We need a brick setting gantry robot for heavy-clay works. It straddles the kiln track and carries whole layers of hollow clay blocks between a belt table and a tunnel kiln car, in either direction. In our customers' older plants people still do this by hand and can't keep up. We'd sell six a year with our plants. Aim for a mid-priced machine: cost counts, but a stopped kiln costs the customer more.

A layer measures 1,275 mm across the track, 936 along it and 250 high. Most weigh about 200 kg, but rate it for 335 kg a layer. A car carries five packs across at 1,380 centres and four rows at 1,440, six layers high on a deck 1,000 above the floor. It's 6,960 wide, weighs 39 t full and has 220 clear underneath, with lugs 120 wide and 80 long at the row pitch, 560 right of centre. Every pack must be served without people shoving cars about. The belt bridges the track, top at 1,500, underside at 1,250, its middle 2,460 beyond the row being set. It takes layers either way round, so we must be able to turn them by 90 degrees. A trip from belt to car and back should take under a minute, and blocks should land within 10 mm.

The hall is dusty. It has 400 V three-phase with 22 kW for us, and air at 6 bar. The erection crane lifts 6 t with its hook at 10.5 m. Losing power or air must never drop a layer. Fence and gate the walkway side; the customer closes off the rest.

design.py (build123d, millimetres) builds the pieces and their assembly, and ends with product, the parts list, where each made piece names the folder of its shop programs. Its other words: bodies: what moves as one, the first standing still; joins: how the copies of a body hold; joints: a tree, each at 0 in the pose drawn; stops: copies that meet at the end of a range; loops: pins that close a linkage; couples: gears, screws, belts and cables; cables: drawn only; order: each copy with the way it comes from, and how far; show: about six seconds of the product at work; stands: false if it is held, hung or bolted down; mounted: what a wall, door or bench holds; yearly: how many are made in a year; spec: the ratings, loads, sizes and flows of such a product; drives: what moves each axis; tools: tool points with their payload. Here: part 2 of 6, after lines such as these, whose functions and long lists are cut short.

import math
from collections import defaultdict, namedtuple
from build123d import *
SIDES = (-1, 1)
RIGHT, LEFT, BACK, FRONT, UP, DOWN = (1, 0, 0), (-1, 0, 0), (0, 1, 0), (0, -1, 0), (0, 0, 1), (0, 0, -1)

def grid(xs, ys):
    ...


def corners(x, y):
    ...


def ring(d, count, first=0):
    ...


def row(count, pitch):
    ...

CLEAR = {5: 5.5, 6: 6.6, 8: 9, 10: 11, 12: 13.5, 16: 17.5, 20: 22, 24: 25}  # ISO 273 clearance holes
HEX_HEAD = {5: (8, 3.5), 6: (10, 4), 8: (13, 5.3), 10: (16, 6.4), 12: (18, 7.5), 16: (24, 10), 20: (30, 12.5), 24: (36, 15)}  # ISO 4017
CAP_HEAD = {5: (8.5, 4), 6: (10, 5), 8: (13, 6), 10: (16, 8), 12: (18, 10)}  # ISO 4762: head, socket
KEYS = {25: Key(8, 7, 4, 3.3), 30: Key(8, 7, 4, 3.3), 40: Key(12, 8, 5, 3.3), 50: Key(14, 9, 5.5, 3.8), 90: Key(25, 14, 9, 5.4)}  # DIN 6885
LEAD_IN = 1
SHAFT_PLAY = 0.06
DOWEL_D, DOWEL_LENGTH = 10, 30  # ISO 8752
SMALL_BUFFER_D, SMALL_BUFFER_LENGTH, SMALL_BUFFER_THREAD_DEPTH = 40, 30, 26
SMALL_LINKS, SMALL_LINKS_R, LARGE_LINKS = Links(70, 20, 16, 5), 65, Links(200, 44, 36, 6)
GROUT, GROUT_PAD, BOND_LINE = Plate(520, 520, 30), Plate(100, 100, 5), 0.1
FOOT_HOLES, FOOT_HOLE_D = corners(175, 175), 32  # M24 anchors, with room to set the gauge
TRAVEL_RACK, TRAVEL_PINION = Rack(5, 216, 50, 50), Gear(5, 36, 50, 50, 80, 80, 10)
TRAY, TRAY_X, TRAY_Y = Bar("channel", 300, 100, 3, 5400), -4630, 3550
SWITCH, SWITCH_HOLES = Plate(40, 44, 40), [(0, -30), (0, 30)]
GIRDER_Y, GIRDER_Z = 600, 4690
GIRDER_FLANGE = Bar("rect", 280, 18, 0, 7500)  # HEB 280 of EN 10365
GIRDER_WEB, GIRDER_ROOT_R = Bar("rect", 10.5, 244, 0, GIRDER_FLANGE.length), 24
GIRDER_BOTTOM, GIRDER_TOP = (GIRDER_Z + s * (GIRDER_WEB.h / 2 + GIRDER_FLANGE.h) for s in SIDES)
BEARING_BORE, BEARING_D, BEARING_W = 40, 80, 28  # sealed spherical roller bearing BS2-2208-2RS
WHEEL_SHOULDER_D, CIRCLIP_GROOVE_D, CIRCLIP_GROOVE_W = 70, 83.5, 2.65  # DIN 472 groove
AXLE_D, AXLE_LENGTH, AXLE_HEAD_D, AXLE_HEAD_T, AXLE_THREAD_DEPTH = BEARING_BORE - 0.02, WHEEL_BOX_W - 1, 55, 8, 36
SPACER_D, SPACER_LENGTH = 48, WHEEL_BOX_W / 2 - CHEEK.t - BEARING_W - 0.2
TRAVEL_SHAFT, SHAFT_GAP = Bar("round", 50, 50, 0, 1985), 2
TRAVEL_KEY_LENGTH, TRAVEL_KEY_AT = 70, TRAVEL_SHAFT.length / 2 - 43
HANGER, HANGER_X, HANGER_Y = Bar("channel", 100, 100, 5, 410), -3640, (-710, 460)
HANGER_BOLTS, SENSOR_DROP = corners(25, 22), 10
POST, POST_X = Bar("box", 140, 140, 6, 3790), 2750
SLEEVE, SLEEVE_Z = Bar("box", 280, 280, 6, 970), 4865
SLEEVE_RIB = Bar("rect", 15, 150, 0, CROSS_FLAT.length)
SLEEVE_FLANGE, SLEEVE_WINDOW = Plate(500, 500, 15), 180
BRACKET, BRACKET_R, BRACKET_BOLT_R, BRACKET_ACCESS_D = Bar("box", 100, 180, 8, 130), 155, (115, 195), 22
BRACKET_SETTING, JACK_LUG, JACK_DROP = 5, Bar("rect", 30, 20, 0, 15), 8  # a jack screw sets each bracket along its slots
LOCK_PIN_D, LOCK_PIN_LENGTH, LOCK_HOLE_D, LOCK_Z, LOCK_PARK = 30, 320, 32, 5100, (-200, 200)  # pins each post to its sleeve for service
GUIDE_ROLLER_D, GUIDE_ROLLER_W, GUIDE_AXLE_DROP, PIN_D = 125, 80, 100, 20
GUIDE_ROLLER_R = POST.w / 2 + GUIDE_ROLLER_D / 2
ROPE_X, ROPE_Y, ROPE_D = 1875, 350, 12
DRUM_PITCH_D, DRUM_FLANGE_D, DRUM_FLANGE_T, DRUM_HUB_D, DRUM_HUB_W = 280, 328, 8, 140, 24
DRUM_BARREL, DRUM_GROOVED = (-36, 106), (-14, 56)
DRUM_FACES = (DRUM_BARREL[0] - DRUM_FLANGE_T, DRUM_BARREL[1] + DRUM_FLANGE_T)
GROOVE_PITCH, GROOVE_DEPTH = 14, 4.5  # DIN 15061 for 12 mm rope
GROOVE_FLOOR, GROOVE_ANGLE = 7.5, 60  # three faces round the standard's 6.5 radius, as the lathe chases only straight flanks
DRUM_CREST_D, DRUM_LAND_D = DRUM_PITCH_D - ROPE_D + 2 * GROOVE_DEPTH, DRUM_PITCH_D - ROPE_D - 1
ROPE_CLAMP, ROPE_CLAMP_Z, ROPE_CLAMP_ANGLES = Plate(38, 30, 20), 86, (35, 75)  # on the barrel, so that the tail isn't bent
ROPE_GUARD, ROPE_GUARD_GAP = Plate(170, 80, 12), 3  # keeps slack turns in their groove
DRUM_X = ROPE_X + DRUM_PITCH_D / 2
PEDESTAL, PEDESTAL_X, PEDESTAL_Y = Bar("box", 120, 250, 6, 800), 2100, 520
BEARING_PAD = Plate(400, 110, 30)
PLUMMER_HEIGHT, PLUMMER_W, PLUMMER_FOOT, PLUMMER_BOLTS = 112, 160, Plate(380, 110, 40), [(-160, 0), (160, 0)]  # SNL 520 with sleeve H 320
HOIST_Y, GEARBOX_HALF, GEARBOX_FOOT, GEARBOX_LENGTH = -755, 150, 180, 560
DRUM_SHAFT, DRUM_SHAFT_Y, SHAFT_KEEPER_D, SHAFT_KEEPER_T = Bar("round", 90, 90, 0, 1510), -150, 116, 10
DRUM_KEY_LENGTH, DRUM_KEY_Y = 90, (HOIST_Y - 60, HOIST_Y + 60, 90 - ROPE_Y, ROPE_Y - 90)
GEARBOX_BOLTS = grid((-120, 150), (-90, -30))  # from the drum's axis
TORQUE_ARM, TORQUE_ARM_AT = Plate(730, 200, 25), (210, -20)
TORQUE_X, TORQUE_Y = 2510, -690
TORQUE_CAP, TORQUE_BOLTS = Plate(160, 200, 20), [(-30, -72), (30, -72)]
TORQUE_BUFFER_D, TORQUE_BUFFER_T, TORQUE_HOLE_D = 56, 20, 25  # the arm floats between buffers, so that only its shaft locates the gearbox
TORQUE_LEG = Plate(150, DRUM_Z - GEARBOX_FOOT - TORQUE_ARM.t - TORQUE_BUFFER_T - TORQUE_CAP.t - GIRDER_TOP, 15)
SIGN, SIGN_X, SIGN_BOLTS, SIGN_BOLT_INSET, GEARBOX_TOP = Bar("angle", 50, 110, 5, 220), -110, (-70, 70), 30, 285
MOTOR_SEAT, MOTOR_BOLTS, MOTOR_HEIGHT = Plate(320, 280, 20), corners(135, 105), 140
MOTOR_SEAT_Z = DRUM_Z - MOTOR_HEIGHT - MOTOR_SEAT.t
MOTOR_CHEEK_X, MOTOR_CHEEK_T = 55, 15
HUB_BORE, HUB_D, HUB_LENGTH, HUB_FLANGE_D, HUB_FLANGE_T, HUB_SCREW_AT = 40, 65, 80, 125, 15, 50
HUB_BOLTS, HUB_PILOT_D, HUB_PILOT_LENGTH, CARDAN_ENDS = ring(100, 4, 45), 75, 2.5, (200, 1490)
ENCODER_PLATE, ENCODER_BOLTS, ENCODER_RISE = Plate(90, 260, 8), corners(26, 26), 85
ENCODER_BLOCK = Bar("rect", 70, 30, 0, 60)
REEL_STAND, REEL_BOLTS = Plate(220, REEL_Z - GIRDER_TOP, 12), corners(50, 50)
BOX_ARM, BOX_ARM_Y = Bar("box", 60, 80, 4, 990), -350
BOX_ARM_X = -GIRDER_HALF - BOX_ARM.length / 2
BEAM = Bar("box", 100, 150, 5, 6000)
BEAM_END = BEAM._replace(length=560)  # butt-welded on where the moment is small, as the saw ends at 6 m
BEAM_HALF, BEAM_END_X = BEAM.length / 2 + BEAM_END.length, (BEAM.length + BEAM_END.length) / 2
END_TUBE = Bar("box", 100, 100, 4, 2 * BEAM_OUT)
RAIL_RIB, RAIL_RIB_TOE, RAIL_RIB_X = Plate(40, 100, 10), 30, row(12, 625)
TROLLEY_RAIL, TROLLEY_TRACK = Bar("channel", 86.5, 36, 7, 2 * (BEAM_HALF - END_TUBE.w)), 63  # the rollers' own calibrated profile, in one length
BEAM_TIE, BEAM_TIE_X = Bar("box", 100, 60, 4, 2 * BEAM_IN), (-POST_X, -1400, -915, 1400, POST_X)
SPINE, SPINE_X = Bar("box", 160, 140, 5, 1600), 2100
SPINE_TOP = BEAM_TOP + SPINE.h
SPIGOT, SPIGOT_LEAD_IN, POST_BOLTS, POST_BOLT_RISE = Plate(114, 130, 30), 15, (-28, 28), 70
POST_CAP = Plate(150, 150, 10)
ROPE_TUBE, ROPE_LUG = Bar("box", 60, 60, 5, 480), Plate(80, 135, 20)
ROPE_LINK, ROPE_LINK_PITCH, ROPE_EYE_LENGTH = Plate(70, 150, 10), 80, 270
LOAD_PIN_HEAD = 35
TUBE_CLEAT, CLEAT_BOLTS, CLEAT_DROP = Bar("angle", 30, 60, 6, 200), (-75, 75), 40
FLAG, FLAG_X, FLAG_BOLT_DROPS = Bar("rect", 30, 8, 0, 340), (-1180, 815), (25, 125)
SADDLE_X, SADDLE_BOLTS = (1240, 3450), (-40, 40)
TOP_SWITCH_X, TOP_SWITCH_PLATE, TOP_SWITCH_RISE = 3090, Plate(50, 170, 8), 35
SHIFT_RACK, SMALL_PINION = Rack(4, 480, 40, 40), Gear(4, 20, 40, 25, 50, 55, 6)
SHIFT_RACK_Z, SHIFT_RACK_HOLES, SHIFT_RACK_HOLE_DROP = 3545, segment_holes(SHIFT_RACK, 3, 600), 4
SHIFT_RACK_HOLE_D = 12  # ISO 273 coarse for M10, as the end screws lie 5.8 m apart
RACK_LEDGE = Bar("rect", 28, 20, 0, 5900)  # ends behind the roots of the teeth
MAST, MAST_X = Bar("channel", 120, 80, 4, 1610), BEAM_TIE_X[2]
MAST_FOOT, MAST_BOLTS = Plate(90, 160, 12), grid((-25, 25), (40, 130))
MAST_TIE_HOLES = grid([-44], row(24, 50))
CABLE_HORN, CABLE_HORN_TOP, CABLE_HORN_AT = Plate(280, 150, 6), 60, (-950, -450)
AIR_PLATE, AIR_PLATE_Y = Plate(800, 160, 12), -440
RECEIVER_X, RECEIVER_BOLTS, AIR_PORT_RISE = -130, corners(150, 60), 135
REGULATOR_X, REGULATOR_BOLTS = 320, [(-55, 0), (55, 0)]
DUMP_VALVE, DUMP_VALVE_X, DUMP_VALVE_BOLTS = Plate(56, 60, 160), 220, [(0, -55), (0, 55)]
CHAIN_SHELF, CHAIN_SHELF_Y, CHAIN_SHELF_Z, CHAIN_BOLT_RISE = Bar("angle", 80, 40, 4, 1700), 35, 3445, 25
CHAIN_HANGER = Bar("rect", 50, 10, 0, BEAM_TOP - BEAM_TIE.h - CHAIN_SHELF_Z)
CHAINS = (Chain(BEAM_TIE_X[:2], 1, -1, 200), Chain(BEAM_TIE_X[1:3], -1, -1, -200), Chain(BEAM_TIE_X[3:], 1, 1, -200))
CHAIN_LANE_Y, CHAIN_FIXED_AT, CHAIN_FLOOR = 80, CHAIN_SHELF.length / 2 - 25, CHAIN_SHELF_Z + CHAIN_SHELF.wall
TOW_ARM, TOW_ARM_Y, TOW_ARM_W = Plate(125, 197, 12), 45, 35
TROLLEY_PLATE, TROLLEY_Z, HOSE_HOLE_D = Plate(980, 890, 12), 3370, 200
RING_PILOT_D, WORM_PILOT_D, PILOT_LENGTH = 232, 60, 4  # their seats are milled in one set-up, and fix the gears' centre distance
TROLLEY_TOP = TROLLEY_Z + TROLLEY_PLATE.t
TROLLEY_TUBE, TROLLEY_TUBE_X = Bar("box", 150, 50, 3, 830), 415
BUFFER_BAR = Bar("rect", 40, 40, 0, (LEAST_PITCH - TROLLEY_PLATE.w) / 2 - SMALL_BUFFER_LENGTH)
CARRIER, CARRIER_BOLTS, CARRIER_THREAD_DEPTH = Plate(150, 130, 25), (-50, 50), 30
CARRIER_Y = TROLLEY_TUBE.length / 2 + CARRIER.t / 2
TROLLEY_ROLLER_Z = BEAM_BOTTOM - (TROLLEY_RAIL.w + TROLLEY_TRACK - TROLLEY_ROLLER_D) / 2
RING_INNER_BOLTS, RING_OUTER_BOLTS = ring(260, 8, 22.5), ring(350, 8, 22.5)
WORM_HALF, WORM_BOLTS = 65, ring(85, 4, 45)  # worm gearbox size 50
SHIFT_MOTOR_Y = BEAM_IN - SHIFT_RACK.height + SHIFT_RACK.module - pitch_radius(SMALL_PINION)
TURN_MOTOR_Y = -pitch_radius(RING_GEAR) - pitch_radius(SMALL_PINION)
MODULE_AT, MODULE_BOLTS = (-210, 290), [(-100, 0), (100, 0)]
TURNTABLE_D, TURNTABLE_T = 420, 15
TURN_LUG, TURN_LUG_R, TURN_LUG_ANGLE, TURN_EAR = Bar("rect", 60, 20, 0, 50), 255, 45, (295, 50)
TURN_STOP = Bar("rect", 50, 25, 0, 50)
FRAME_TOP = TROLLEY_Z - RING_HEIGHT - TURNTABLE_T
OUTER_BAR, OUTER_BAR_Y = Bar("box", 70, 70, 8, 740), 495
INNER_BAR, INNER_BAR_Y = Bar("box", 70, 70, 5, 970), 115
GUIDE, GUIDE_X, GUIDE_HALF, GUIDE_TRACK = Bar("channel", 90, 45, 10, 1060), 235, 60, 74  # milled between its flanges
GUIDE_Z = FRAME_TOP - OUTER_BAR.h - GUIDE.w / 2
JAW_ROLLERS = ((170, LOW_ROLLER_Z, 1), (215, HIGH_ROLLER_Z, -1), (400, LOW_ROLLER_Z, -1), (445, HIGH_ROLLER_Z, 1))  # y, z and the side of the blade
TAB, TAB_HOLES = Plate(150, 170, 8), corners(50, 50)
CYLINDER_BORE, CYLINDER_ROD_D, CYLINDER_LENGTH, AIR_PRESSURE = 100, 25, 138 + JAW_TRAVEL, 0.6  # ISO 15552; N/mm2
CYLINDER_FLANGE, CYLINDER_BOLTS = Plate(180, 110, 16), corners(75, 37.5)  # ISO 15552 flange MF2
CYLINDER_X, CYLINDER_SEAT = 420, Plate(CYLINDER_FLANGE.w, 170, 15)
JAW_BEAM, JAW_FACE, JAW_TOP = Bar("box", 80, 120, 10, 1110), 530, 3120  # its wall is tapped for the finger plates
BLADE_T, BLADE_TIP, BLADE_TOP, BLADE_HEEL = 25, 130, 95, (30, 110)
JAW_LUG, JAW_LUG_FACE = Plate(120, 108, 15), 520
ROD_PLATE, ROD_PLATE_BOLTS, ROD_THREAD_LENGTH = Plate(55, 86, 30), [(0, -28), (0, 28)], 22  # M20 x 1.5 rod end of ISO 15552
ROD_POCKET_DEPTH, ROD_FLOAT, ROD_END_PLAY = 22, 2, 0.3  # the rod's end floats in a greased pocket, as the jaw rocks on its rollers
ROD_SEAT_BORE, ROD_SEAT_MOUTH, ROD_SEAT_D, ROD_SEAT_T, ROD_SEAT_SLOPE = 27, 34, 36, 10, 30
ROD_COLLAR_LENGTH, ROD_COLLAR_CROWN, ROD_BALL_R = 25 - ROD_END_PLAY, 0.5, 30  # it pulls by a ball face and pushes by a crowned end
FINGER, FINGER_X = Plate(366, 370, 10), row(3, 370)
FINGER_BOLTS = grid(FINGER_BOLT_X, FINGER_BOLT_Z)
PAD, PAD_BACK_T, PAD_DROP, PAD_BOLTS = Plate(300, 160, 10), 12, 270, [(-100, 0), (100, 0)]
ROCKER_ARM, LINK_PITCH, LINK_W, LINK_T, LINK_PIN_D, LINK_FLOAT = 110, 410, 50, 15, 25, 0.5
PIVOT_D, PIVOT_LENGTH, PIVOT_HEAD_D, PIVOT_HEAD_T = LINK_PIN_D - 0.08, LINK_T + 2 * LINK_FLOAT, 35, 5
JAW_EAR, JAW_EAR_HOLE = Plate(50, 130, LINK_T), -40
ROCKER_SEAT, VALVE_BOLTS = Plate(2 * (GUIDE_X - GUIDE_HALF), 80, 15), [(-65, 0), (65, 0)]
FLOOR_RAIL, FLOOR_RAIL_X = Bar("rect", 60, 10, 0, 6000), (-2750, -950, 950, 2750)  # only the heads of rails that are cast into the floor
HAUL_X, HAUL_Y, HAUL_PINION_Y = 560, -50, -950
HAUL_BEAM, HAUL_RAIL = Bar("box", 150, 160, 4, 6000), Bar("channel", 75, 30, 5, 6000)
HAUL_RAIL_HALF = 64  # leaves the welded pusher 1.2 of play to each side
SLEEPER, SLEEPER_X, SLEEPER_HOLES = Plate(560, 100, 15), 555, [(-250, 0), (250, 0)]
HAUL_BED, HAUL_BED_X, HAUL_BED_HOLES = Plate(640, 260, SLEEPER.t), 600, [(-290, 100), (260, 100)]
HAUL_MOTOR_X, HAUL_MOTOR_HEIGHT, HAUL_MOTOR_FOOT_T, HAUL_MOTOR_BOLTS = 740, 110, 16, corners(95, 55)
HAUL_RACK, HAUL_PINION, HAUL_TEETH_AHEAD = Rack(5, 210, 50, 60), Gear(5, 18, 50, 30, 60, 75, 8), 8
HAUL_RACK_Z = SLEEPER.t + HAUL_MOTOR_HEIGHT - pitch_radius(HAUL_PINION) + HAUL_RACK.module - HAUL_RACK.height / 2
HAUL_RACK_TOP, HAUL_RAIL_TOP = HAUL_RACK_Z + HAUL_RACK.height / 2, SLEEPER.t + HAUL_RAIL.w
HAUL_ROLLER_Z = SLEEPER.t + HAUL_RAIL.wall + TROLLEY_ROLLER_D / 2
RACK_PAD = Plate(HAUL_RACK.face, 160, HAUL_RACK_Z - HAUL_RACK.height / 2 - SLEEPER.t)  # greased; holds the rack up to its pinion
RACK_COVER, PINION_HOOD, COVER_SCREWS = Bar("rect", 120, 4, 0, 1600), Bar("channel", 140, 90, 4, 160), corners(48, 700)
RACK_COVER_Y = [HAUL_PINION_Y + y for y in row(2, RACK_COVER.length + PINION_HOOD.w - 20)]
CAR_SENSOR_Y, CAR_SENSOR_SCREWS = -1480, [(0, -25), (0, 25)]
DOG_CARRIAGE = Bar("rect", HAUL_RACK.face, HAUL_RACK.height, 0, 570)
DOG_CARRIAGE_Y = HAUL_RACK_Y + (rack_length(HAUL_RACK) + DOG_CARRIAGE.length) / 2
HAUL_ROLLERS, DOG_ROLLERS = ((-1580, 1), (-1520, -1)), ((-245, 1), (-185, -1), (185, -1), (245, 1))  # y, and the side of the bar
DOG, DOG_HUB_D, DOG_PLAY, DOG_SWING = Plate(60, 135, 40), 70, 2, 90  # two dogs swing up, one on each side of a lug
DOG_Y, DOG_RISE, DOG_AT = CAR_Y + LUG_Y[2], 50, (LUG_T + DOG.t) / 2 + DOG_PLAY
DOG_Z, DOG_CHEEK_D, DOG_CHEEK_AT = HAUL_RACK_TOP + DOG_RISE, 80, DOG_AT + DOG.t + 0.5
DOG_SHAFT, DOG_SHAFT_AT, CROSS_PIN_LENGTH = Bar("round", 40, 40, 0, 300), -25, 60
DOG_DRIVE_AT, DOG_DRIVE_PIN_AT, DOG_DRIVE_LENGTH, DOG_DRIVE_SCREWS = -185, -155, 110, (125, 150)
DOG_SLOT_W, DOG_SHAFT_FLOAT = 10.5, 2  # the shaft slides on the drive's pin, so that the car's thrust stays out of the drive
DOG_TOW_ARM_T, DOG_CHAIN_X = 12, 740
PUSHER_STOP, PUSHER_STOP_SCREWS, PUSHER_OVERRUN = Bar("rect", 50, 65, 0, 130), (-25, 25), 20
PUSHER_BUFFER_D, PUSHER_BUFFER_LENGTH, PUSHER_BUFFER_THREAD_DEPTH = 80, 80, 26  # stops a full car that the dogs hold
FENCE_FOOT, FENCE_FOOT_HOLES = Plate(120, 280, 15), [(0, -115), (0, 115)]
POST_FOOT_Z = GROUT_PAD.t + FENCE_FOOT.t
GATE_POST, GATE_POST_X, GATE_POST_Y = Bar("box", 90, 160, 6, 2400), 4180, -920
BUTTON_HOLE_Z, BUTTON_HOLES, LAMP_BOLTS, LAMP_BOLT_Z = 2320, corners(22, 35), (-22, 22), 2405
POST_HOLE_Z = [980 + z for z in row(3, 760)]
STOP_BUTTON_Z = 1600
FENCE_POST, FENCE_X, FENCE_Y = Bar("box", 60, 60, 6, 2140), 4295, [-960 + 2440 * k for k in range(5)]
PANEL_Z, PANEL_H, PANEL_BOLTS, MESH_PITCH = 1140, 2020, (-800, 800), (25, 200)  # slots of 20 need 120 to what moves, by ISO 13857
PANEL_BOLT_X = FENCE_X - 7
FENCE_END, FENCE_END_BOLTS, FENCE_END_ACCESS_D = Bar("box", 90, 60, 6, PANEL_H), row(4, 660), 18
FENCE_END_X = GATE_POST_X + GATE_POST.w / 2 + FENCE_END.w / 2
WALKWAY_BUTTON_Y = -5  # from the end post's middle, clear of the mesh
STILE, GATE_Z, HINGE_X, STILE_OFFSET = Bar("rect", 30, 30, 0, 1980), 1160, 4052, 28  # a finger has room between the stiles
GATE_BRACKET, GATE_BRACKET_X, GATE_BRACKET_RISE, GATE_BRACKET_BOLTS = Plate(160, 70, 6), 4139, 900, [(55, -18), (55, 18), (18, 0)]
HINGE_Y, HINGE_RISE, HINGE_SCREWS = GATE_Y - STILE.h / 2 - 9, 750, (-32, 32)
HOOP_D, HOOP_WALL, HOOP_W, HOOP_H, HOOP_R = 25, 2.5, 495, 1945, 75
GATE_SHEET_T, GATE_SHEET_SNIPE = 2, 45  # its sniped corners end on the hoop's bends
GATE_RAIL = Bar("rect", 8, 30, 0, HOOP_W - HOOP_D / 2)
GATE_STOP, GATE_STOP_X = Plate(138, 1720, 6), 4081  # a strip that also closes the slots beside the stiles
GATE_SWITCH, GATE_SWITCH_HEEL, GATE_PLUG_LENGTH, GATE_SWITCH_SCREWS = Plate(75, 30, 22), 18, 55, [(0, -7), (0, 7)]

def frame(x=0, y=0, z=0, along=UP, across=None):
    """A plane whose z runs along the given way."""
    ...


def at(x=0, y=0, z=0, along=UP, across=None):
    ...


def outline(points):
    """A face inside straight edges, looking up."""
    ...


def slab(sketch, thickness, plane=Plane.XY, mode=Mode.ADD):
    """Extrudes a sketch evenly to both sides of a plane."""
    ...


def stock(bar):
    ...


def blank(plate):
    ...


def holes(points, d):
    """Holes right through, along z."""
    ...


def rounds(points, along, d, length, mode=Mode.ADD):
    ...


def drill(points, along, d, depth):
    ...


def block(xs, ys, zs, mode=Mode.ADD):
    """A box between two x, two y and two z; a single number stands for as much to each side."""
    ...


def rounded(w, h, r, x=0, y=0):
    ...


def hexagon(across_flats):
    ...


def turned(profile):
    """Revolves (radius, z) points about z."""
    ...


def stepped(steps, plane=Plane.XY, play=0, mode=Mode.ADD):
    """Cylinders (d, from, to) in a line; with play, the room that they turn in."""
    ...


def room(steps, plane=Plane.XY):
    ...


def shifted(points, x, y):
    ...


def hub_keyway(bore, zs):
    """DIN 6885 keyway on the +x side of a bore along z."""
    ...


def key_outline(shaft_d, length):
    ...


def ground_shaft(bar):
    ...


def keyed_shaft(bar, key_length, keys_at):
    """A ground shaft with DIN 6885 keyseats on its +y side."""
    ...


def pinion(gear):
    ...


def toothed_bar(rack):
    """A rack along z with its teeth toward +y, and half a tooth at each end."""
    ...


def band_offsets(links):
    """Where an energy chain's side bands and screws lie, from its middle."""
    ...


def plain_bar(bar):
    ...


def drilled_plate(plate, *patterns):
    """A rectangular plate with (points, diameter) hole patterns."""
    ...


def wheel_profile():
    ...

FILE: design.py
def make_wheel():
    with BuildPart() as piece:
        turned(wheel_profile())
        stepped([(CIRCLIP_GROOVE_D, BEARING_W, BEARING_W + CIRCLIP_GROOVE_W)], mode=Mode.SUBTRACT)
    return piece.part


def axle_profile():
    r, head, c = AXLE_D / 2, AXLE_HEAD_D / 2, LEAD_IN
    return [(0, -AXLE_HEAD_T), (head - c, -AXLE_HEAD_T), (head, c - AXLE_HEAD_T), (head, 0), (r, 0), (r, AXLE_LENGTH - c), (r - c, AXLE_LENGTH), (0, AXLE_LENGTH)]


def make_wheel_axle():
    with BuildPart() as piece:
        turned(axle_profile())
        drill([(0, 0, AXLE_LENGTH)], DOWN, 16, AXLE_THREAD_DEPTH)
    return piece.part


def sleeve_profile(bore, d, length):
    a, b, c = bore / 2, d / 2, LEAD_IN / 2
    return [(a + c, 0), (b - c, 0), (b, c), (b, length - c), (b - c, length), (a + c, length), (a, length - c), (a, c)]


def spacer_profile():
    return sleeve_profile(BEARING_BORE + 0.2, SPACER_D, SPACER_LENGTH)


def make_wheel_spacer():
    with BuildPart() as piece:
        turned(spacer_profile())
    return piece.part


def make_axle_keeper():
    with BuildPart() as piece:
        Cylinder(AXLE_HEAD_D / 2, AXLE_HEAD_T)
        Hole(CLEAR[16] / 2)
    return piece.part


def make_travel_shaft():
    with BuildPart() as piece:
        keyed_shaft(TRAVEL_SHAFT, TRAVEL_KEY_LENGTH, (-TRAVEL_KEY_AT, TRAVEL_KEY_AT))
    return piece.part


def make_travel_pinion():
    return pinion(TRAVEL_PINION)


def make_sensor_hanger():
    with BuildPart() as piece:
        stock(HANGER)
        drill([(x, 0, z - SENSOR_DROP) for x, z in HANGER_BOLTS], BACK, CLEAR[8], HANGER.wall)
    return piece.part


def make_guide_sleeve():
    with BuildPart() as piece:
        stock(SLEEVE)
        drill([(0, -SLEEVE.h / 2, LOCK_Z - SLEEVE_Z)], BACK, LOCK_HOLE_D, SLEEVE.h)
    return piece.part


def make_sleeve_rib():
    return plain_bar(SLEEVE_RIB)


def make_sleeve_flange():
    with BuildPart() as piece:
        blank(SLEEVE_FLANGE)
        slab(rounded(SLEEVE_WINDOW, SLEEVE_WINDOW, 15), SLEEVE_FLANGE.t, mode=Mode.SUBTRACT)
        for r in BRACKET_BOLT_R:
            holes(ring(2 * r, 4), 12)
        holes([LOCK_PARK], LOCK_HOLE_D)
    return piece.part


def make_jack_lug():
    with BuildPart() as piece:
        stock(JACK_LUG)
        holes([(0, JACK_LUG.h / 2 - JACK_DROP)], 8)
    return piece.part


def make_roller_bracket():
    """z points away from the post; the +y wall is screwed to the flange through holes in the other."""
    w, h, wall = BRACKET.w / 2, BRACKET.h / 2, BRACKET.wall
    with BuildPart() as piece:
        stock(BRACKET)
        drill([(w, h - GUIDE_AXLE_DROP, GUIDE_ROLLER_R - BRACKET_R)], LEFT, PIN_D, BRACKET.w)
        with BuildSketch(frame(0, h, 0, FRONT, UP)):
            with Locations(*[(r - BRACKET_R, 0) for r in BRACKET_BOLT_R]):
                SlotCenterToCenter(BRACKET_SETTING, CLEAR[12])
        extrude(amount=wall, mode=Mode.SUBTRACT)
        drill([(0, -h, r - BRACKET_R) for r in BRACKET_BOLT_R], BACK, BRACKET_ACCESS_D, wall)
    return piece.part


def make_box_arm():
    with BuildPart() as piece:
        stock(BOX_ARM)
        drill([(0, -BOX_ARM.h / 2, TRAY_X + x - BOX_ARM_X) for x in band_offsets(LARGE_LINKS)], BACK, LARGE_LINKS.bolt, BOX_ARM.wall)
    return piece.part


# ================================================================ Hoist
def make_pedestal():
    return plain_bar(PEDESTAL)


def make_bearing_pad():
    return drilled_plate(BEARING_PAD, (PLUMMER_BOLTS, 24))


def make_drum_shaft():
    with BuildPart() as piece:
        keyed_shaft(DRUM_SHAFT, DRUM_KEY_LENGTH, [y - DRUM_SHAFT_Y for y in DRUM_KEY_Y])
        drill([(0, 0, DRUM_SHAFT.length / 2)], DOWN, 10, 25)
        drill([(0, 0, -DRUM_SHAFT.length / 2)], UP, 16, AXLE_THREAD_DEPTH)
    return piece.part


def make_shaft_keeper():
    with BuildPart() as piece:
        Cylinder(SHAFT_KEEPER_D / 2, SHAFT_KEEPER_T)
        Hole(CLEAR[16] / 2)
    return piece.part


def drum_profile():
    bore, land, crest, rim, hub, c = DRUM_SHAFT.w / 2, DRUM_LAND_D / 2, DRUM_CREST_D / 2, DRUM_FLANGE_D / 2, DRUM_HUB_D / 2, LEAD_IN
    (near, far), (first, last), (start, face) = DRUM_BARREL, DRUM_GROOVED, DRUM_FACES
    end = face + DRUM_HUB_W
    near_rim, far_rim = ([(rim - c, a), (rim, a + c), (rim, b - c), (rim - c, b)] for a, b in ((start, near), (far, face)))
    return [(bore + c, start), *near_rim, (land, near), (land, first), (crest, first), (crest, last), (land, last), (land, far),
            *far_rim, (hub, face), (hub, end - c), (hub - c, end), (bore + c, end), (bore, end - c), (bore, start + c)]


def rope_clamp_seats(hand):
    """The rope runs off a quarter turn before the keyway; hand is 1 for a right-hand groove and -1 for a left-hand one."""
    return [Rot(0, 0, hand * (angle - 90)) * at(DRUM_LAND_D / 2, 0, ROPE_CLAMP_Z, RIGHT, UP) for angle in ROPE_CLAMP_ANGLES]


def groove_turn(hand):
    r, floor, h = (DRUM_PITCH_D - ROPE_D) / 2, GROOVE_FLOOR / 2, GROOVE_DEPTH + 0.5
    mouth = floor + h * math.tan(math.radians(GROOVE_ANGLE / 2))
    with BuildPart() as turn:
        with BuildLine():
            Helix(GROOVE_PITCH, GROOVE_PITCH, r, lefthand=hand < 0)
        with BuildSketch(Plane.XZ):
            Polygon((r, -floor), (r + h, -mouth), (r + h, mouth), (r, floor), align=None)
        sweep(is_frenet=True)
    return turn.part


def rope_drum(hand):
    (start, face), (first, last), turn = DRUM_FACES, DRUM_GROOVED, groove_turn(hand)
    with BuildPart() as piece:
        turned(drum_profile())
        for z in range(first - GROOVE_PITCH, last + GROOVE_PITCH, GROOVE_PITCH):
            add(Pos(0, 0, z) * Rot(0, 0, -90 * hand) * turn, mode=Mode.SUBTRACT)
        hub_keyway(DRUM_SHAFT.w, (start, face + DRUM_HUB_W))
        drill([(DRUM_HUB_D / 2, 0, face + DRUM_HUB_W / 2)], LEFT, 10, DRUM_HUB_D / 2)
        for seat in rope_clamp_seats(hand):
            drill([seat.position], -Plane(seat).z_dir, 12, 24)
    return piece.part


def make_rope_drum():
    return rope_drum(1)


def make_left_hand_drum():
    return rope_drum(-1)


def make_rope_guard():
    """x runs from the pedestal in under the drum, y up from the edge that faces the rope."""
    w, h, t = ROPE_GUARD
    step, dip = PEDESTAL_Y - PEDESTAL.w / 2 - ROPE_Y + DRUM_GROOVED[0], (DRUM_FLANGE_D - DRUM_PITCH_D) / 2
    with BuildPart() as piece:
        slab(outline([(0, -dip), (step, -dip), (step, 0), (w, 0), (w, -h / 2), (0, -h)]), t)
    return piece.part


def make_torque_arm():
    x, y = TORQUE_ARM_AT
    return drilled_plate(TORQUE_ARM, (shifted(GEARBOX_BOLTS, -x, -y), CLEAR[16]),
                         (shifted(TORQUE_BOLTS, TORQUE_X - DRUM_X - x, TORQUE_Y - HOIST_Y - y), TORQUE_HOLE_D))


def make_torque_leg():
    return drilled_plate(TORQUE_LEG)


def make_torque_cap():
    return drilled_plate(TORQUE_CAP, (TORQUE_BOLTS, CLEAR[16]))


def make_sign_holder():
    with BuildPart() as piece:
        stock(SIGN)
        drill([(SIGN_BOLT_INSET, 0, z) for z in SIGN_BOLTS], BACK, CLEAR[8], SIGN.wall)
    return piece.part


def make_motor_cheek():
    """Hooks round the front girder's top flange; x runs forward from the girder's middle, y up from its top."""
    web, edge, nose, snipe = GIRDER_WEB.w / 2, GIRDER_FLANGE.w / 2, -HOIST_Y - GIRDER_Y + MOTOR_SEAT.h / 2, GIRDER_ROOT_R
    top, under, foot = MOTOR_SEAT_Z - GIRDER_TOP, -GIRDER_FLANGE.h - 1, -GIRDER_FLANGE.h - GIRDER_WEB.h + 1
    with BuildPart() as piece:
        slab(outline([(web, foot + snipe), (web + snipe, foot), (edge, foot), (nose, under), (nose, top), (nose - MOTOR_SEAT.h, top), (nose - MOTOR_SEAT.h, 0),
                      (edge + 1, 0), (edge + 1, under), (web + snipe, under), (web, under - snipe)]), MOTOR_CHEEK_T)
    return piece.part


def make_motor_seat():
    return drilled_plate(MOTOR_SEAT, (MOTOR_BOLTS, 16))


def hub_profile():
    bore, hub, rim, pilot, tip, c = HUB_BORE / 2, HUB_D / 2, HUB_FLANGE_D / 2, (HUB_PILOT_D - SHAFT_PLAY) / 2, -HUB_PILOT_LENGTH, LEAD_IN
    return [(bore + c, tip), (pilot - c / 2, tip), (pilot, tip + c / 2), (pilot, 0), (rim - c, 0), (rim, c), (rim, HUB_FLANGE_T), (hub, HUB_FLANGE_T),
            (hub, HUB_LENGTH - c), (hub - c, HUB_LENGTH), (bore + c, HUB_LENGTH), (bore, HUB_LENGTH - c), (bore, tip + c)]


def make_flange_hub():
    with BuildPart() as piece:
        turned(hub_profile())
        hub_keyway(HUB_BORE, (-HUB_PILOT_LENGTH, HUB_LENGTH))
        holes(HUB_BOLTS, 10)
        drill([(HUB_D / 2, 0, HUB_SCREW_AT)], LEFT, 8, HUB_D / 2)
    return piece.part


def make_encoder_block():
    return plain_bar(ENCODER_BLOCK)


def make_encoder_plate():
    return drilled_plate(ENCODER_PLATE, ([(0, ENCODER_RISE)], 30), (shifted(ENCODER_BOLTS, 0, ENCODER_RISE), 5))


def make_reel_stand():
    w, h, t = REEL_STAND
    with BuildPart() as piece:
        Cylinder(w / 2, t)
        block(w / 2, (-h, 0), t / 2)
        holes(REEL_BOLTS, CLEAR[10])
    return piece.part


# ================================================================ Lift beam
def make_rear_beam_tube():
    return plain_bar(BEAM)


def saddle_holes(z):
    drill([(0, BEAM.h / 2, z + u) for u in SADDLE_BOLTS], FRONT, 5, BEAM.wall)


def make_front_beam_tube():
    """z runs to the right, and the -x wall faces the front."""
    spots = grid(FLAG_X, FLAG_BOLT_DROPS) + [(s * ROPE_X + x, CLEAT_DROP) for s, x in grid(SIDES, CLEAT_BOLTS)]
    with BuildPart() as piece:
        stock(BEAM)
        drill([(-BEAM.w / 2, BEAM.h / 2 - drop, x) for x, drop in spots], RIGHT, 5, BEAM.wall)
        saddle_holes(SADDLE_X[0])
    return piece.part


def make_beam_end():
    return plain_bar(BEAM_END)


def make_right_beam_tube():
    with BuildPart() as piece:
        stock(BEAM_END)
        saddle_holes(SADDLE_X[1] - BEAM_END_X)
    return piece.part


def make_end_tube():
    return plain_bar(END_TUBE)


def make_trolley_rail():
    with BuildPart() as piece:
        block(TROLLEY_RAIL.w / 2, (0, TROLLEY_RAIL.h), TROLLEY_RAIL.length / 2)
        block(TROLLEY_TRACK / 2, (TROLLEY_RAIL.wall, TROLLEY_RAIL.h), TROLLEY_RAIL.length / 2, Mode.SUBTRACT)
    return piece.part


def make_rail_rib():
    """From the top of the rail's back; x runs outward."""
    (w, h, t), toe, rail = RAIL_RIB, RAIL_RIB_TOE, TROLLEY_RAIL.w
    with BuildPart() as piece:
        slab(outline([(0, 0), (w, 0), (w, -h / 2), (t, -h), (-toe, -h), (-toe, -rail), (0, -rail)]), t)
    return piece.part


def make_beam_tie():
    return plain_bar(BEAM_TIE)


def make_spine():
    return plain_bar(SPINE)


def make_post_spigot():
    half, top, c = SPIGOT.w / 2, SPIGOT.h, SPIGOT_LEAD_IN
    with BuildPart() as piece:
        slab(outline([(-half, 0), (half, 0), (half, top - 2 * c), (half - c, top), (c - half, top), (-half, top - 2 * c)]), SPIGOT.t)
        holes(grid(POST_BOLTS, [POST_BOLT_RISE]), 16)
    return piece.part


def make_guide_post():
    with BuildPart() as piece:
        stock(POST)
        drill([(x, -POST.h / 2, POST_BOLT_RISE - POST.length / 2) for x in POST_BOLTS], BACK, CLEAR[16], POST.wall)
        drill([(0, -POST.h / 2, LOCK_Z - SPINE_TOP - POST.length / 2)], BACK, LOCK_HOLE_D, POST.h)
    return piece.part


def make_post_cap():
    return drilled_plate(POST_CAP)


def make_rope_tube():
    return plain_bar(ROPE_TUBE)


def make_rope_lug():
    w, h, t = ROPE_LUG
    with BuildPart() as piece:
        Cylinder(w / 2, t)
        block(w / 2, (w / 2 - h, 0), t / 2)
        Hole(PIN_D / 2)
    return piece.part


def link(length, width, t, *patterns):
    with BuildPart() as piece:
        with BuildSketch():
            SlotOverall(length, width)
        extrude(amount=t / 2, both=True)
        for points, d in patterns:
            holes(points, d)
    return piece.part


def make_rope_link():
    return link(ROPE_LINK.h, ROPE_LINK.w, ROPE_LINK.t, (grid(row(2, ROPE_LINK_PITCH), [0]), PIN_D))


def make_tube_cleat():
    with BuildPart() as piece:
        stock(TUBE_CLEAT)
        drill([(0, CLEAT_DROP, z) for z in CLEAT_BOLTS], RIGHT, CLEAR[5], TUBE_CLEAT.wall)
    return piece.part


def make_home_flag():
    with BuildPart() as piece:
        stock(FLAG)
        drill([(0, -FLAG.h / 2, FLAG.length / 2 - drop) for drop in FLAG_BOLT_DROPS], BACK, CLEAR[5], FLAG.h)
    return piece.part


def make_top_switch_plate():
    return drilled_plate(TOP_SWITCH_PLATE, (shifted(SWITCH_HOLES, 0, TOP_SWITCH_RISE), 5))


def make_rack_ledge():
    x = SHIFT_RACK_HOLE_DROP - (SHIFT_RACK.height - RACK_LEDGE.w) / 2
    with BuildPart() as piece:
        stock(RACK_LEDGE)
        drill([(x, RACK_LEDGE.h / 2, z) for z in SHIFT_RACK_HOLES], FRONT, 10, RACK_LEDGE.h)
    return piece.part


def make_shift_rack():
    with BuildPart() as piece:
        toothed_bar(SHIFT_RACK)
        drill([(SHIFT_RACK.face / 2, -SHIFT_RACK_HOLE_DROP, z) for z in SHIFT_RACK_HOLES], LEFT, SHIFT_RACK_HOLE_D, SHIFT_RACK.face)
    return piece.part


def make_cable_mast():
    with BuildPart() as piece:
        stock(MAST)
        drill([(x, 0, z - MAST.length / 2) for x, z in MAST_BOLTS], BACK, CLEAR[8], MAST.wall)
        drill([(x, 0, z) for x, z in MAST_TIE_HOLES], BACK, 14, MAST.wall)
    return piece.part


def make_mast_foot():
    return drilled_plate(MAST_FOOT, (shifted(MAST_BOLTS, 0, -MAST_FOOT.h / 2), 8))


def make_cable_horn():
    """The reel's cable is tied to it."""
    w, h, t = CABLE_HORN
    with BuildPart() as piece:
        slab(outline([(-w / 2, 0), (w / 2, 0), (w / 2, h / 3), (CABLE_HORN_TOP / 2, h), (-CABLE_HORN_TOP / 2, h), (-w / 2, h / 3)]), t)
        slab(rounded(CABLE_HORN_TOP, h / 3, 10, 0, 2 * h / 3), t, mode=Mode.SUBTRACT)
    return piece.part


def make_chain_hanger():
    with BuildPart() as piece:
        stock(CHAIN_HANGER)
        drill([(0, CHAIN_HANGER.h / 2, CHAIN_BOLT_RISE - CHAIN_HANGER.length / 2)], FRONT, 8, CHAIN_HANGER.h)
    return piece.part


def make_chain_shelf():
    with BuildPart() as piece:
        stock(CHAIN_SHELF)
        drill([(0, CHAIN_BOLT_RISE, x - sum(chain.ties) / 2) for chain in CHAINS[:2] for x in chain.ties], RIGHT, CLEAR[8], CHAIN_SHELF.wall)
        drill([(CHAIN_LANE_Y - CHAIN_SHELF_Y + x, 0, end * CHAIN_FIXED_AT) for x, end in grid(band_offsets(SMALL_LINKS), SIDES)],
              BACK, SMALL_LINKS.bolt, CHAIN_SHELF.wall)
    return piece.part


def make_air_plate():
    return drilled_plate(AIR_PLATE, (shifted(RECEIVER_BOLTS, RECEIVER_X, 0), 8), (shifted(REGULATOR_BOLTS, REGULATOR_X, 0), 8),
                         (shifted(DUMP_VALVE_BOLTS, DUMP_VALVE_X, 0), 8))


# ================================================================ Trolley and gripper
def carrier_bolts():
    return [(x + u, y) for x, y in corners(TROLLEY_TUBE_X, CARRIER_Y) for u in CARRIER_BOLTS]


def make_trolley_plate():
    with BuildPart() as piece:
        blank(TROLLEY_PLATE)
        Hole(RING_PILOT_D / 2)
        holes(RING_INNER_BOLTS + carrier_bolts(), CLEAR[12])
        for y in (SHIFT_MOTOR_Y, TURN_MOTOR_Y):
            holes([(0, y)], WORM_PILOT_D)
            holes(shifted(WORM_BOLTS, 0, y), CLEAR[8])
        holes(shifted(MODULE_BOLTS, *MODULE_AT), 8)
    return piece.part


def make_trolley_tube():
    return plain_bar(TROLLEY_TUBE)


def make_buffer_bar():
    with BuildPart() as piece:
        stock(BUFFER_BAR)
        drill([(0, 0, BUFFER_BAR.length / 2)], DOWN, 10, SMALL_BUFFER_THREAD_DEPTH)
    return piece.part


def make_turn_stop():
    with BuildPart() as piece:
        stock(TURN_STOP)
        drill([(0, -TURN_STOP.h / 2, 0)], BACK, 10, TURN_STOP.h)
    return piece.part


def make_turn_lug():
    return plain_bar(TURN_LUG)


def make_tow_arm():
    """Stands beside the chain's shelf, and reaches in over it."""
    (w, h, t), bar = TOW_ARM, TOW_ARM_W
    with BuildPart() as piece:
        slab(outline([(w - bar, 0), (w, 0), (w, h), (0, h), (0, h - bar), (w - bar, h - bar)]), t)
        drill([(CHAIN_LANE_Y - TOW_ARM_Y + x, h, 0) for x in band_offsets(SMALL_LINKS)], FRONT, SMALL_LINKS.bolt, 12)
    return piece.part


def make_roller_carrier():
    with BuildPart() as piece:
        blank(CARRIER)
        holes([(0, TROLLEY_ROLLER_Z - TROLLEY_TOP - CARRIER.h / 2)], 20)
        drill([(x, -CARRIER.h / 2, 0) for x in CARRIER_BOLTS], BACK, 12, CARRIER_THREAD_DEPTH)
    return piece.part

def make_turntable():
    with BuildPart() as piece:
        Cylinder(TURNTABLE_D / 2, TURNTABLE_T)
        block((0, TURN_EAR[0]), TURN_EAR[1] / 2, TURNTABLE_T / 2)
        Hole(HOSE_HOLE_D / 2)
        holes(RING_OUTER_BOLTS, CLEAR[12])
    return piece.part


def make_small_pinion():
    return pinion(SMALL_PINION)


def make_outer_bar():
    with BuildPart() as piece:
        stock(OUTER_BAR)
        drill([(OUTER_BAR.w / 2, 0, x) for x, y in TAB_HOLES if y > 0], LEFT, 8, OUTER_BAR.wall)
    return piece.part


def make_inner_bar():
    return plain_bar(INNER_BAR)


def make_jaw_guide():
    with BuildPart() as piece:
        stock(GUIDE)
        block(GUIDE_TRACK / 2, (GUIDE.wall, GUIDE.h), GUIDE.length / 2, Mode.SUBTRACT)
    return piece.part


def make_sensor_tab():
    with BuildPart() as piece:
        slab(rounded(TAB.w, TAB.h, 8), TAB.t)
        holes(TAB_HOLES, CLEAR[8])
    return piece.part


def make_cylinder_seat():
    return drilled_plate(CYLINDER_SEAT, (shifted(CYLINDER_BOLTS, 0, GUIDE_Z - FRAME_TOP + CYLINDER_SEAT.h / 2), 12))


def make_rocker_seat():
    return drilled_plate(ROCKER_SEAT, ([(0, 0)], 12), (VALVE_BOLTS, 8))


def make_rocker():
    return link(2 * ROCKER_ARM + LINK_W, LINK_W, LINK_T, ([(0, 0)], LINK_PIN_D), ([(-ROCKER_ARM, 0), (ROCKER_ARM, 0)], 12))


def make_jaw_link():
    return link(LINK_PITCH + LINK_W, LINK_W, LINK_T, (grid(row(2, LINK_PITCH), [0]), LINK_PIN_D))


def pivot_profile():
    bore, r, head, c = CLEAR[12] / 2, PIVOT_D / 2, PIVOT_HEAD_D / 2, LEAD_IN / 2
    return [(bore, -PIVOT_HEAD_T), (head - c, -PIVOT_HEAD_T), (head, c - PIVOT_HEAD_T), (head, 0), (r, 0), (r, PIVOT_LENGTH - c), (r - c, PIVOT_LENGTH), (bore, PIVOT_LENGTH)]


def make_pivot_bush():
    with BuildPart() as piece:
        turned(pivot_profile())
    return piece.part


def make_jaw_beam():
    with BuildPart() as piece:
        stock(JAW_BEAM)
        drill([(JAW_BEAM.w / 2, JAW_BEAM.h / 2 + v, x + u) for x in FINGER_X for u, v in FINGER_BOLTS], LEFT, 10, JAW_BEAM.wall)
    return piece.part


def make_jaw_runner():
    """x runs outward from the gripper's middle, y up from the top of the jaw beam."""
    inside, (heel_w, heel_h) = JAW_FACE - JAW_BEAM.w, BLADE_HEEL
    with BuildPart() as piece:
        slab(outline([(BLADE_TIP, BLADE_TOP), (JAW_LUG_FACE, BLADE_TOP), (JAW_LUG_FACE, 0), (inside, 0), (inside, -heel_h),
                      (inside - heel_w, -heel_h), (BLADE_TIP, heel_w)]), BLADE_T)
        holes([(y, z - JAW_TOP) for y, z, _ in JAW_ROLLERS], 24)
    return piece.part


def make_jaw_lug():
    return drilled_plate(JAW_LUG, (shifted(ROD_PLATE_BOLTS, 0, GUIDE_Z - JAW_TOP - JAW_LUG.h / 2), CLEAR[10]))


def make_jaw_ear():
    return drilled_plate(JAW_EAR, ([(0, JAW_EAR_HOLE)], 12))


def make_rod_plate():
    """Its pocket faces the jaw's lug, and holds the rod's seat and collar."""
    with BuildPart() as piece:
        blank(ROD_PLATE)
        Hole(CYLINDER_ROD_D / 2 + ROD_FLOAT)
        drill([(0, 0, ROD_PLATE.t / 2)], DOWN, ROD_SEAT_D + 2 * ROD_FLOAT, ROD_POCKET_DEPTH)
        holes(ROD_PLATE_BOLTS, 10)
    return piece.part


def rod_seat_height(r):
    """Of the seat's cone, at a radius."""
    return ROD_SEAT_T - (ROD_SEAT_MOUTH / 2 - r) * math.tan(math.radians(ROD_SEAT_SLOPE))


def rod_seat_profile():
    bore, r, top, c = ROD_SEAT_BORE / 2, ROD_SEAT_D / 2, ROD_SEAT_T, LEAD_IN / 2
    return [(bore + c, 0), (r - c, 0), (r, c), (r, top - c), (r - c, top), (ROD_SEAT_MOUTH / 2, top), (bore, rod_seat_height(bore)), (bore, c)]


def make_rod_seat():
    with BuildPart() as piece:
        turned(rod_seat_profile())
    return piece.part


def rod_collar_profile():
    """z runs from the rod's shoulder; the ball face, which lies in the seat's cone, joins the last point to the first."""
    neck, head, top, c, slope = CYLINDER_ROD_D / 2, ROD_SEAT_D / 2, ROD_COLLAR_LENGTH, LEAD_IN / 2, math.radians(ROD_SEAT_SLOPE)
    floor = top + ROD_END_PLAY - ROD_POCKET_DEPTH
    centre = floor + rod_seat_height(ROD_BALL_R * math.sin(slope)) + ROD_BALL_R * math.cos(slope)
    rim, root = (centre - math.sqrt(ROD_BALL_R ** 2 - r ** 2) for r in (head, neck))
    edge = top - ROD_COLLAR_CROWN
    return [(head, rim), (head, edge - c), (head - c, edge), (neck, top), (0, top), (0, 0), (neck - c, 0), (neck, c), (neck, root)]


def make_rod_collar():
    """Screwed against the rod's shoulder by its knurled rim, with thread locker."""
    profile = rod_collar_profile()
    with BuildPart() as piece:
        with BuildSketch(Plane.XZ):
            with BuildLine():
                Polyline(*profile)
                RadiusArc(profile[-1], profile[0], -ROD_BALL_R)
            make_face()
        revolve(axis=Axis.Z)
        holes([(0, 0)], 20)
    return piece.part


def make_finger_plate():
    top = FINGER.h / 2
    return drilled_plate(FINGER, (shifted(FINGER_BOLTS, 0, top) + shifted(PAD_BOLTS, 0, top - PAD_DROP), CLEAR[10]))


def make_pad_backing():
    return drilled_plate(PAD._replace(t=PAD_BACK_T), (PAD_BOLTS, 10))


def make_grip_pad():
    with BuildPart() as piece:
        slab(rounded(PAD.w, PAD.h, 10), PAD.t)
    return piece.part


# ================================================================ Track and haulage
def make_floor_rail():
    return plain_bar(FLOOR_RAIL)


def make_sleeper():
    """Any of them takes an end stop, and a chain end or the floor box."""
    return drilled_plate(SLEEPER, (SLEEPER_HOLES, CLEAR[12]), (grid([HAUL_X - SLEEPER_X], PUSHER_STOP_SCREWS), 12),
                         ([(DOG_CHAIN_X - SLEEPER_X + x, 0) for x in band_offsets(SMALL_LINKS)], SMALL_LINKS.bolt))


def make_haulage_bed():
    return drilled_plate(HAUL_BED, (shifted(HAUL_MOTOR_BOLTS, HAUL_MOTOR_X - HAUL_BED_X, 0), 10), (HAUL_BED_HOLES, CLEAR[12]))


def make_haulage_beam():
    return plain_bar(HAUL_BEAM)


def make_haulage_rail():
    """Both flanges are tapped for the cover, so that it serves on either side."""
    with BuildPart() as piece:
        stock(HAUL_RAIL)
        drill([(HAUL_RAIL.w / 2, HAUL_RAIL_HALF - x, middle + y - HAUL_Y) for middle, (x, y) in grid(RACK_COVER_Y, COVER_SCREWS) if x > 0], LEFT, 5, HAUL_RAIL.w)
    return piece.part


def make_rack_cover():
    with BuildPart() as piece:
        stock(RACK_COVER)
        drill([(x, RACK_COVER.h / 2, z) for x, z in COVER_SCREWS], FRONT, CLEAR[5], RACK_COVER.h)
        drill([(x, RACK_COVER.h / 2, CAR_SENSOR_Y + z - RACK_COVER_Y[0]) for x, z in CAR_SENSOR_SCREWS], FRONT, 5, RACK_COVER.h)
    return piece.part


def make_pinion_hood():
    return plain_bar(PINION_HOOD)


def make_pusher_stop():
    with BuildPart() as piece:
        stock(PUSHER_STOP)
        drill([(0, PUSHER_STOP.h / 2, z) for z in PUSHER_STOP_SCREWS], FRONT, CLEAR[12], PUSHER_STOP.h)
        drill([(0, 0, PUSHER_STOP.length / 2)], DOWN, 12, PUSHER_BUFFER_THREAD_DEPTH)
    return piece.part


def make_haulage_rack():
    with BuildPart() as piece:
        toothed_bar(HAUL_RACK)
        drill([(HAUL_RACK.face / 2, HAUL_ROLLER_Z - HAUL_RACK_Z, z) for z, _ in HAUL_ROLLERS], LEFT, 20, HAUL_RACK.face)
    return piece.part


def make_haulage_pinion():
    return pinion(HAUL_PINION)


def make_rack_pad():
    return drilled_plate(RACK_PAD)


def make_dog_carriage():
    with BuildPart() as piece:
        stock(DOG_CARRIAGE)
        drill([(DOG_CARRIAGE.w / 2, HAUL_ROLLER_Z - HAUL_RACK_Z, z) for z, _ in DOG_ROLLERS], LEFT, 20, DOG_CARRIAGE.w)
        drill([(0, DOG_CARRIAGE.h / 2, DOG_Y + DOG_DRIVE_AT - y - DOG_CARRIAGE_Y) for y in DOG_DRIVE_SCREWS], FRONT, 8, 18)
    return piece.part


def make_dog_cheek():
    with BuildPart() as piece:
        slab(rounded(DOG_CHEEK_D, DOG_CHEEK_D, 10), DOG.t)
        block(DOG_CARRIAGE.w / 2, (-DOG_RISE, 0), DOG.t / 2)
        Hole(DOG_SHAFT.w / 2)
    return piece.part


def make_pusher_dog():
    """The car's thrust runs along its shaft into a cheek, and so doesn't turn it."""
    with BuildPart() as piece:
        Cylinder(DOG_HUB_D / 2, DOG.t)
        slab(outline([(-DOG_HUB_D / 2, 0), (DOG_HUB_D / 2, 0), (DOG.w / 2, DOG.h), (-DOG.w / 2, DOG.h)]), DOG.t)
        Hole(DOG_SHAFT.w / 2)
        drill([(DOG_HUB_D / 2, 0, 0)], LEFT, DOWEL_D, DOG_HUB_D)
    return piece.part


def make_dog_shaft():
    with BuildPart() as piece:
        ground_shaft(DOG_SHAFT)
        drill([(DOG_SHAFT.w / 2, 0, z - DOG_SHAFT_AT) for z in (-DOG_AT, DOG_AT)], LEFT, DOWEL_D, DOG_SHAFT.w)
        with BuildSketch(frame(0, 0, DOG_DRIVE_PIN_AT - DOG_SHAFT_AT, RIGHT, UP)):
            SlotCenterToCenter(2 * DOG_SHAFT_FLOAT, DOG_SLOT_W)
        extrude(amount=DOG_SHAFT.w / 2, both=True, mode=Mode.SUBTRACT)
    return piece.part


def make_dog_tow_arm():
    """From the top of the carriage; reaches over the rail to the energy chain."""
    half, lane, top = DOG_CARRIAGE.w / 2, DOG_CHAIN_X - HAUL_X, SLEEPER.t + 2 * SMALL_LINKS_R - HAUL_RACK_TOP
    tip = lane + SMALL_LINKS.w / 2
    with BuildPart() as piece:
        slab(outline([(-half, 0), (half, 0), (half, top / 3), (tip, top / 2), (tip, top), (-half, top)]), DOG_TOW_ARM_T)
        drill([(lane + x, top, 0) for x in band_offsets(SMALL_LINKS)], FRONT, SMALL_LINKS.bolt, 12)
    return piece.part


# ================================================================ Fence and gate
def make_fence_foot():
    return drilled_plate(FENCE_FOOT, (FENCE_FOOT_HOLES, CLEAR[12]))


def gate_bracket_bolts():
    return [(GATE_BRACKET_X + x, GATE_Z + s * GATE_BRACKET_RISE + z) for s in SIDES for x, z in GATE_BRACKET_BOLTS]


def make_gate_post():
    middle, face, wall = POST_FOOT_Z + GATE_POST.length / 2, -GATE_POST.h / 2, GATE_POST.wall
    with BuildPart() as piece:
        stock(GATE_POST)
        drill([(0, face, BUTTON_HOLE_Z - middle)], BACK, 20, wall)
        drill([(x, face, BUTTON_HOLE_Z + z - middle) for x, z in BUTTON_HOLES], BACK, 7, wall)
        drill([(x, face, LAMP_BOLT_Z - middle) for x in LAMP_BOLTS], BACK, CLEAR[5], wall)
        drill([(-GATE_POST.w / 2, y, STOP_BUTTON_Z + z - middle) for y, z in SWITCH_HOLES], RIGHT, 5, wall)
        drill([(0, face, z - middle) for z in POST_HOLE_Z], BACK, 9, wall)
        drill([(x - GATE_POST_X, face, z - middle) for x, z in gate_bracket_bolts()], BACK, 6, wall)
        drill([(GATE_POST.w / 2, FENCE_Y[0] - GATE_POST_Y, PANEL_Z + z - middle) for z in FENCE_END_BOLTS], LEFT, 6, wall)
    return piece.part


def make_fence_end_post():
    with BuildPart() as piece:
        stock(FENCE_END)
        drill([(FENCE_END.w / 2, 0, z) for z in FENCE_END_BOLTS], LEFT, CLEAR[6], FENCE_END.w)
        drill([(FENCE_END.w / 2, 0, z) for z in FENCE_END_BOLTS], LEFT, FENCE_END_ACCESS_D, FENCE_END.wall)
        drill([(PANEL_BOLT_X - FENCE_END_X, FENCE_END.h / 2, z) for z in PANEL_BOLTS], FRONT, 6, FENCE_END.wall)
        drill([(FENCE_END.w / 2, WALKWAY_BUTTON_Y + y, z) for y, z in SWITCH_HOLES], LEFT, 5, FENCE_END.wall)
    return piece.part


def make_fence_post():
    middle = POST_FOOT_Z + FENCE_POST.length / 2
    with BuildPart() as piece:
        stock(FENCE_POST)
        drill([(PANEL_BOLT_X - FENCE_X, FENCE_POST.h / 2, PANEL_Z + z - middle) for z in PANEL_BOLTS], FRONT, 6, FENCE_POST.h)
    return piece.part


def make_gate_stile():
    with BuildPart() as piece:
        stock(STILE)
        drill([(0, -STILE.h / 2, s * HINGE_RISE + z) for s, z in grid(SIDES, HINGE_SCREWS)], BACK, 5, 12)
        for end in SIDES:
            drill([(x, y, end * STILE.length / 2) for x, y in GATE_SWITCH_SCREWS], (0, 0, -end), 5, 12)
    return piece.part


def make_gate_bracket():
    return drilled_plate(GATE_BRACKET, (GATE_BRACKET_BOLTS, CLEAR[6]))


def make_gate_stop():
    return drilled_plate(GATE_STOP)


def make_gate_hoop():
    half = HOOP_H / 2
    with BuildPart() as piece:
        with BuildLine() as path:
            FilletPolyline((0, half), (-HOOP_W, half), (-HOOP_W, -half), (0, -half), radius=HOOP_R)
        with BuildSketch(frame(0, half, 0, LEFT)):
            Circle(HOOP_D / 2)
            Circle(HOOP_D / 2 - HOOP_WALL, mode=Mode.SUBTRACT)
        sweep(path=path.wire())
    return piece.part


def make_gate_rail():
    return plain_bar(GATE_RAIL)


def make_gate_sheet():
    """Closes the hoop, and is drawn from the same corner."""
    w, half, snipe = HOOP_W, HOOP_H / 2, GATE_SHEET_SNIPE
    with BuildPart() as piece:
        slab(outline([(0, -half), (0, half), (snipe - w, half), (-w, half - snipe), (-w, snipe - half), (snipe - w, -half)]), GATE_SHEET_T)
    return piece.part


# ================================================================ Standard parts
def shank(d, length):
    turned([(0, 0), (d / 2, 0), (d / 2, 0.6 - length), (d / 2 - 0.6, -length), (0, -length)])


def hex_head(d, height):
    flats = HEX_HEAD[d][0]
    r, edge = flats / 2, 0.1 * flats
    extrude(hexagon(flats), height, dir=UP)
    revolve(Plane.XZ * outline([(0, 0), (r, 0), (r + edge, 0.8 * edge), (r + edge, height - 0.8 * edge), (r, height), (0, height)]), Axis.Z, mode=Mode.INTERSECT)


def make_bolt(d, length):
    """ISO 4017"""
    with BuildPart() as piece:
        hex_head(d, HEX_HEAD[d][1])
        shank(d, length)
    return piece.part


def make_cap_screw(d, length):
    """ISO 4762"""
    head, socket = CAP_HEAD[d]
    with BuildPart() as piece:
        turned([(0, 0), (head / 2, 0), (head / 2, 0.9 * d), (head / 2 - 0.09 * d, d), (0, d)])
        shank(d, length)
        extrude(Plane.XY.offset(d) * hexagon(socket), 0.55 * d, dir=DOWN, mode=Mode.SUBTRACT)
    return piece.part


def make_set_screw(d, length):
    """ISO 4026"""
    with BuildPart() as piece:
        shank(d, length)
        extrude(hexagon(d / 2), 0.39 * length, dir=DOWN, mode=Mode.SUBTRACT)
    return piece.part


def make_shoulder_screw(length):
    """ISO 7379"""
    d, head, height, thread, thread_length = PIN_D, 30, 14, 16, 22
    with BuildPart() as piece:
        stepped([(head, 0, height), (d - 0.05, -length, 0)])
        shank(thread, length + thread_length)
        extrude(Plane.XY.offset(height) * hexagon(d / 2), height / 2, dir=DOWN, mode=Mode.SUBTRACT)
    return piece.part


def make_lock_nut():
    """ISO 7040 M16"""
    with BuildPart() as piece:
        hex_head(16, 14.8)
        turned([(0, 14.8), (11.3, 14.8), (9.6, 19.6), (0, 19.6)])
        Hole(8)
    return piece.part


def make_stud_nut():
    """ISO 4032 M24"""
    with BuildPart() as piece:
        hex_head(24, 21.5)
        Hole(12)
    return piece.part


def make_load_pin():
    grip = ROPE_LUG.t + 2 * ROPE_LINK.t
    with BuildPart() as piece:
        stepped([(30, 0, LOAD_PIN_HEAD - 15), (14, 0, LOAD_PIN_HEAD), (PIN_D - 0.05, -grip, 0)])
        shank(16, grip + 22)
    return piece.part


def make_lock_pin():
    with BuildPart() as piece:
        shank(LOCK_PIN_D, LOCK_PIN_LENGTH)
        stepped([(45, 0, 10), (16, 10, 50)])
        rounds([(-45, 0, 50)], RIGHT, 20, 90)
        drill([(LOCK_PIN_D / 2, 0, 20 - LOCK_PIN_LENGTH)], LEFT, 8, LOCK_PIN_D)
    return piece.part


def make_key(shaft_d, length):
    """DIN 6885 A, from the floor of its seat"""
    with BuildPart() as piece:
        extrude(key_outline(shaft_d, length), KEYS[shaft_d].h)
    return piece.part


def make_spring_pin(length):
    with BuildPart() as piece:
        turned(sleeve_profile(0.6 * DOWEL_D, DOWEL_D, length))
    return piece.part


def make_anchor(d, grip):
    # A grouted-in anchor with washer and nut; its length in the hall floor is left out
    with BuildPart() as piece:
        stepped([(d, 0, grip + 1.5 * d), (1.85 * d, grip, grip + d / 6)])
        extrude(Plane.XY.offset(grip + d / 6) * hexagon(HEX_HEAD[d][0]), 0.9 * d, dir=UP)
    return piece.part


def make_grout_bed():
    return drilled_plate(GROUT, (FOOT_HOLES, 24 + BOND_LINE))


def make_grout_pad():
    return drilled_plate(GROUT_PAD, ([(0, 0)], 12 + BOND_LINE))


def make_tube_plug(bar):
    w, h = bar.w - 2 * bar.wall, bar.h - 2 * bar.wall
    with BuildPart() as piece:
        extrude(rounded(bar.w, bar.h, 2 * bar.wall), 5)
        extrude(rounded(w, h, bar.wall), -18)
        extrude(rounded(w - 6, h - 6, 2), -18, mode=Mode.SUBTRACT)
    return piece.part


def make_circlip():
    """DIN 472, 80 x 2.5"""
    with BuildPart() as piece:
        stepped([(CIRCLIP_GROOVE_D, 0, 2.5)])
        Hole(35.5)
        block((0, 45), 6, 3, Mode.SUBTRACT)
    return piece.part


def inner_ring(steps, bore):
    with BuildPart() as piece:
        stepped(steps)
        Hole(bore / 2)
    return piece.part


WHEEL_RACE = [(52, 0, BEARING_W), (69, 3, BEARING_W - 3)]
FLANGE_RACE = [(70, 3, 62), (94, 13, 37)]
PLUMMER_RACE = [(110, -PLUMMER_W / 2 - 5, PLUMMER_W / 2 + 5), (160, -23, 23)]


def make_wheel_bearing_outer():
    with BuildPart() as piece:
        stepped([(BEARING_D, 0, BEARING_W)])
        room(WHEEL_RACE)
    return piece.part
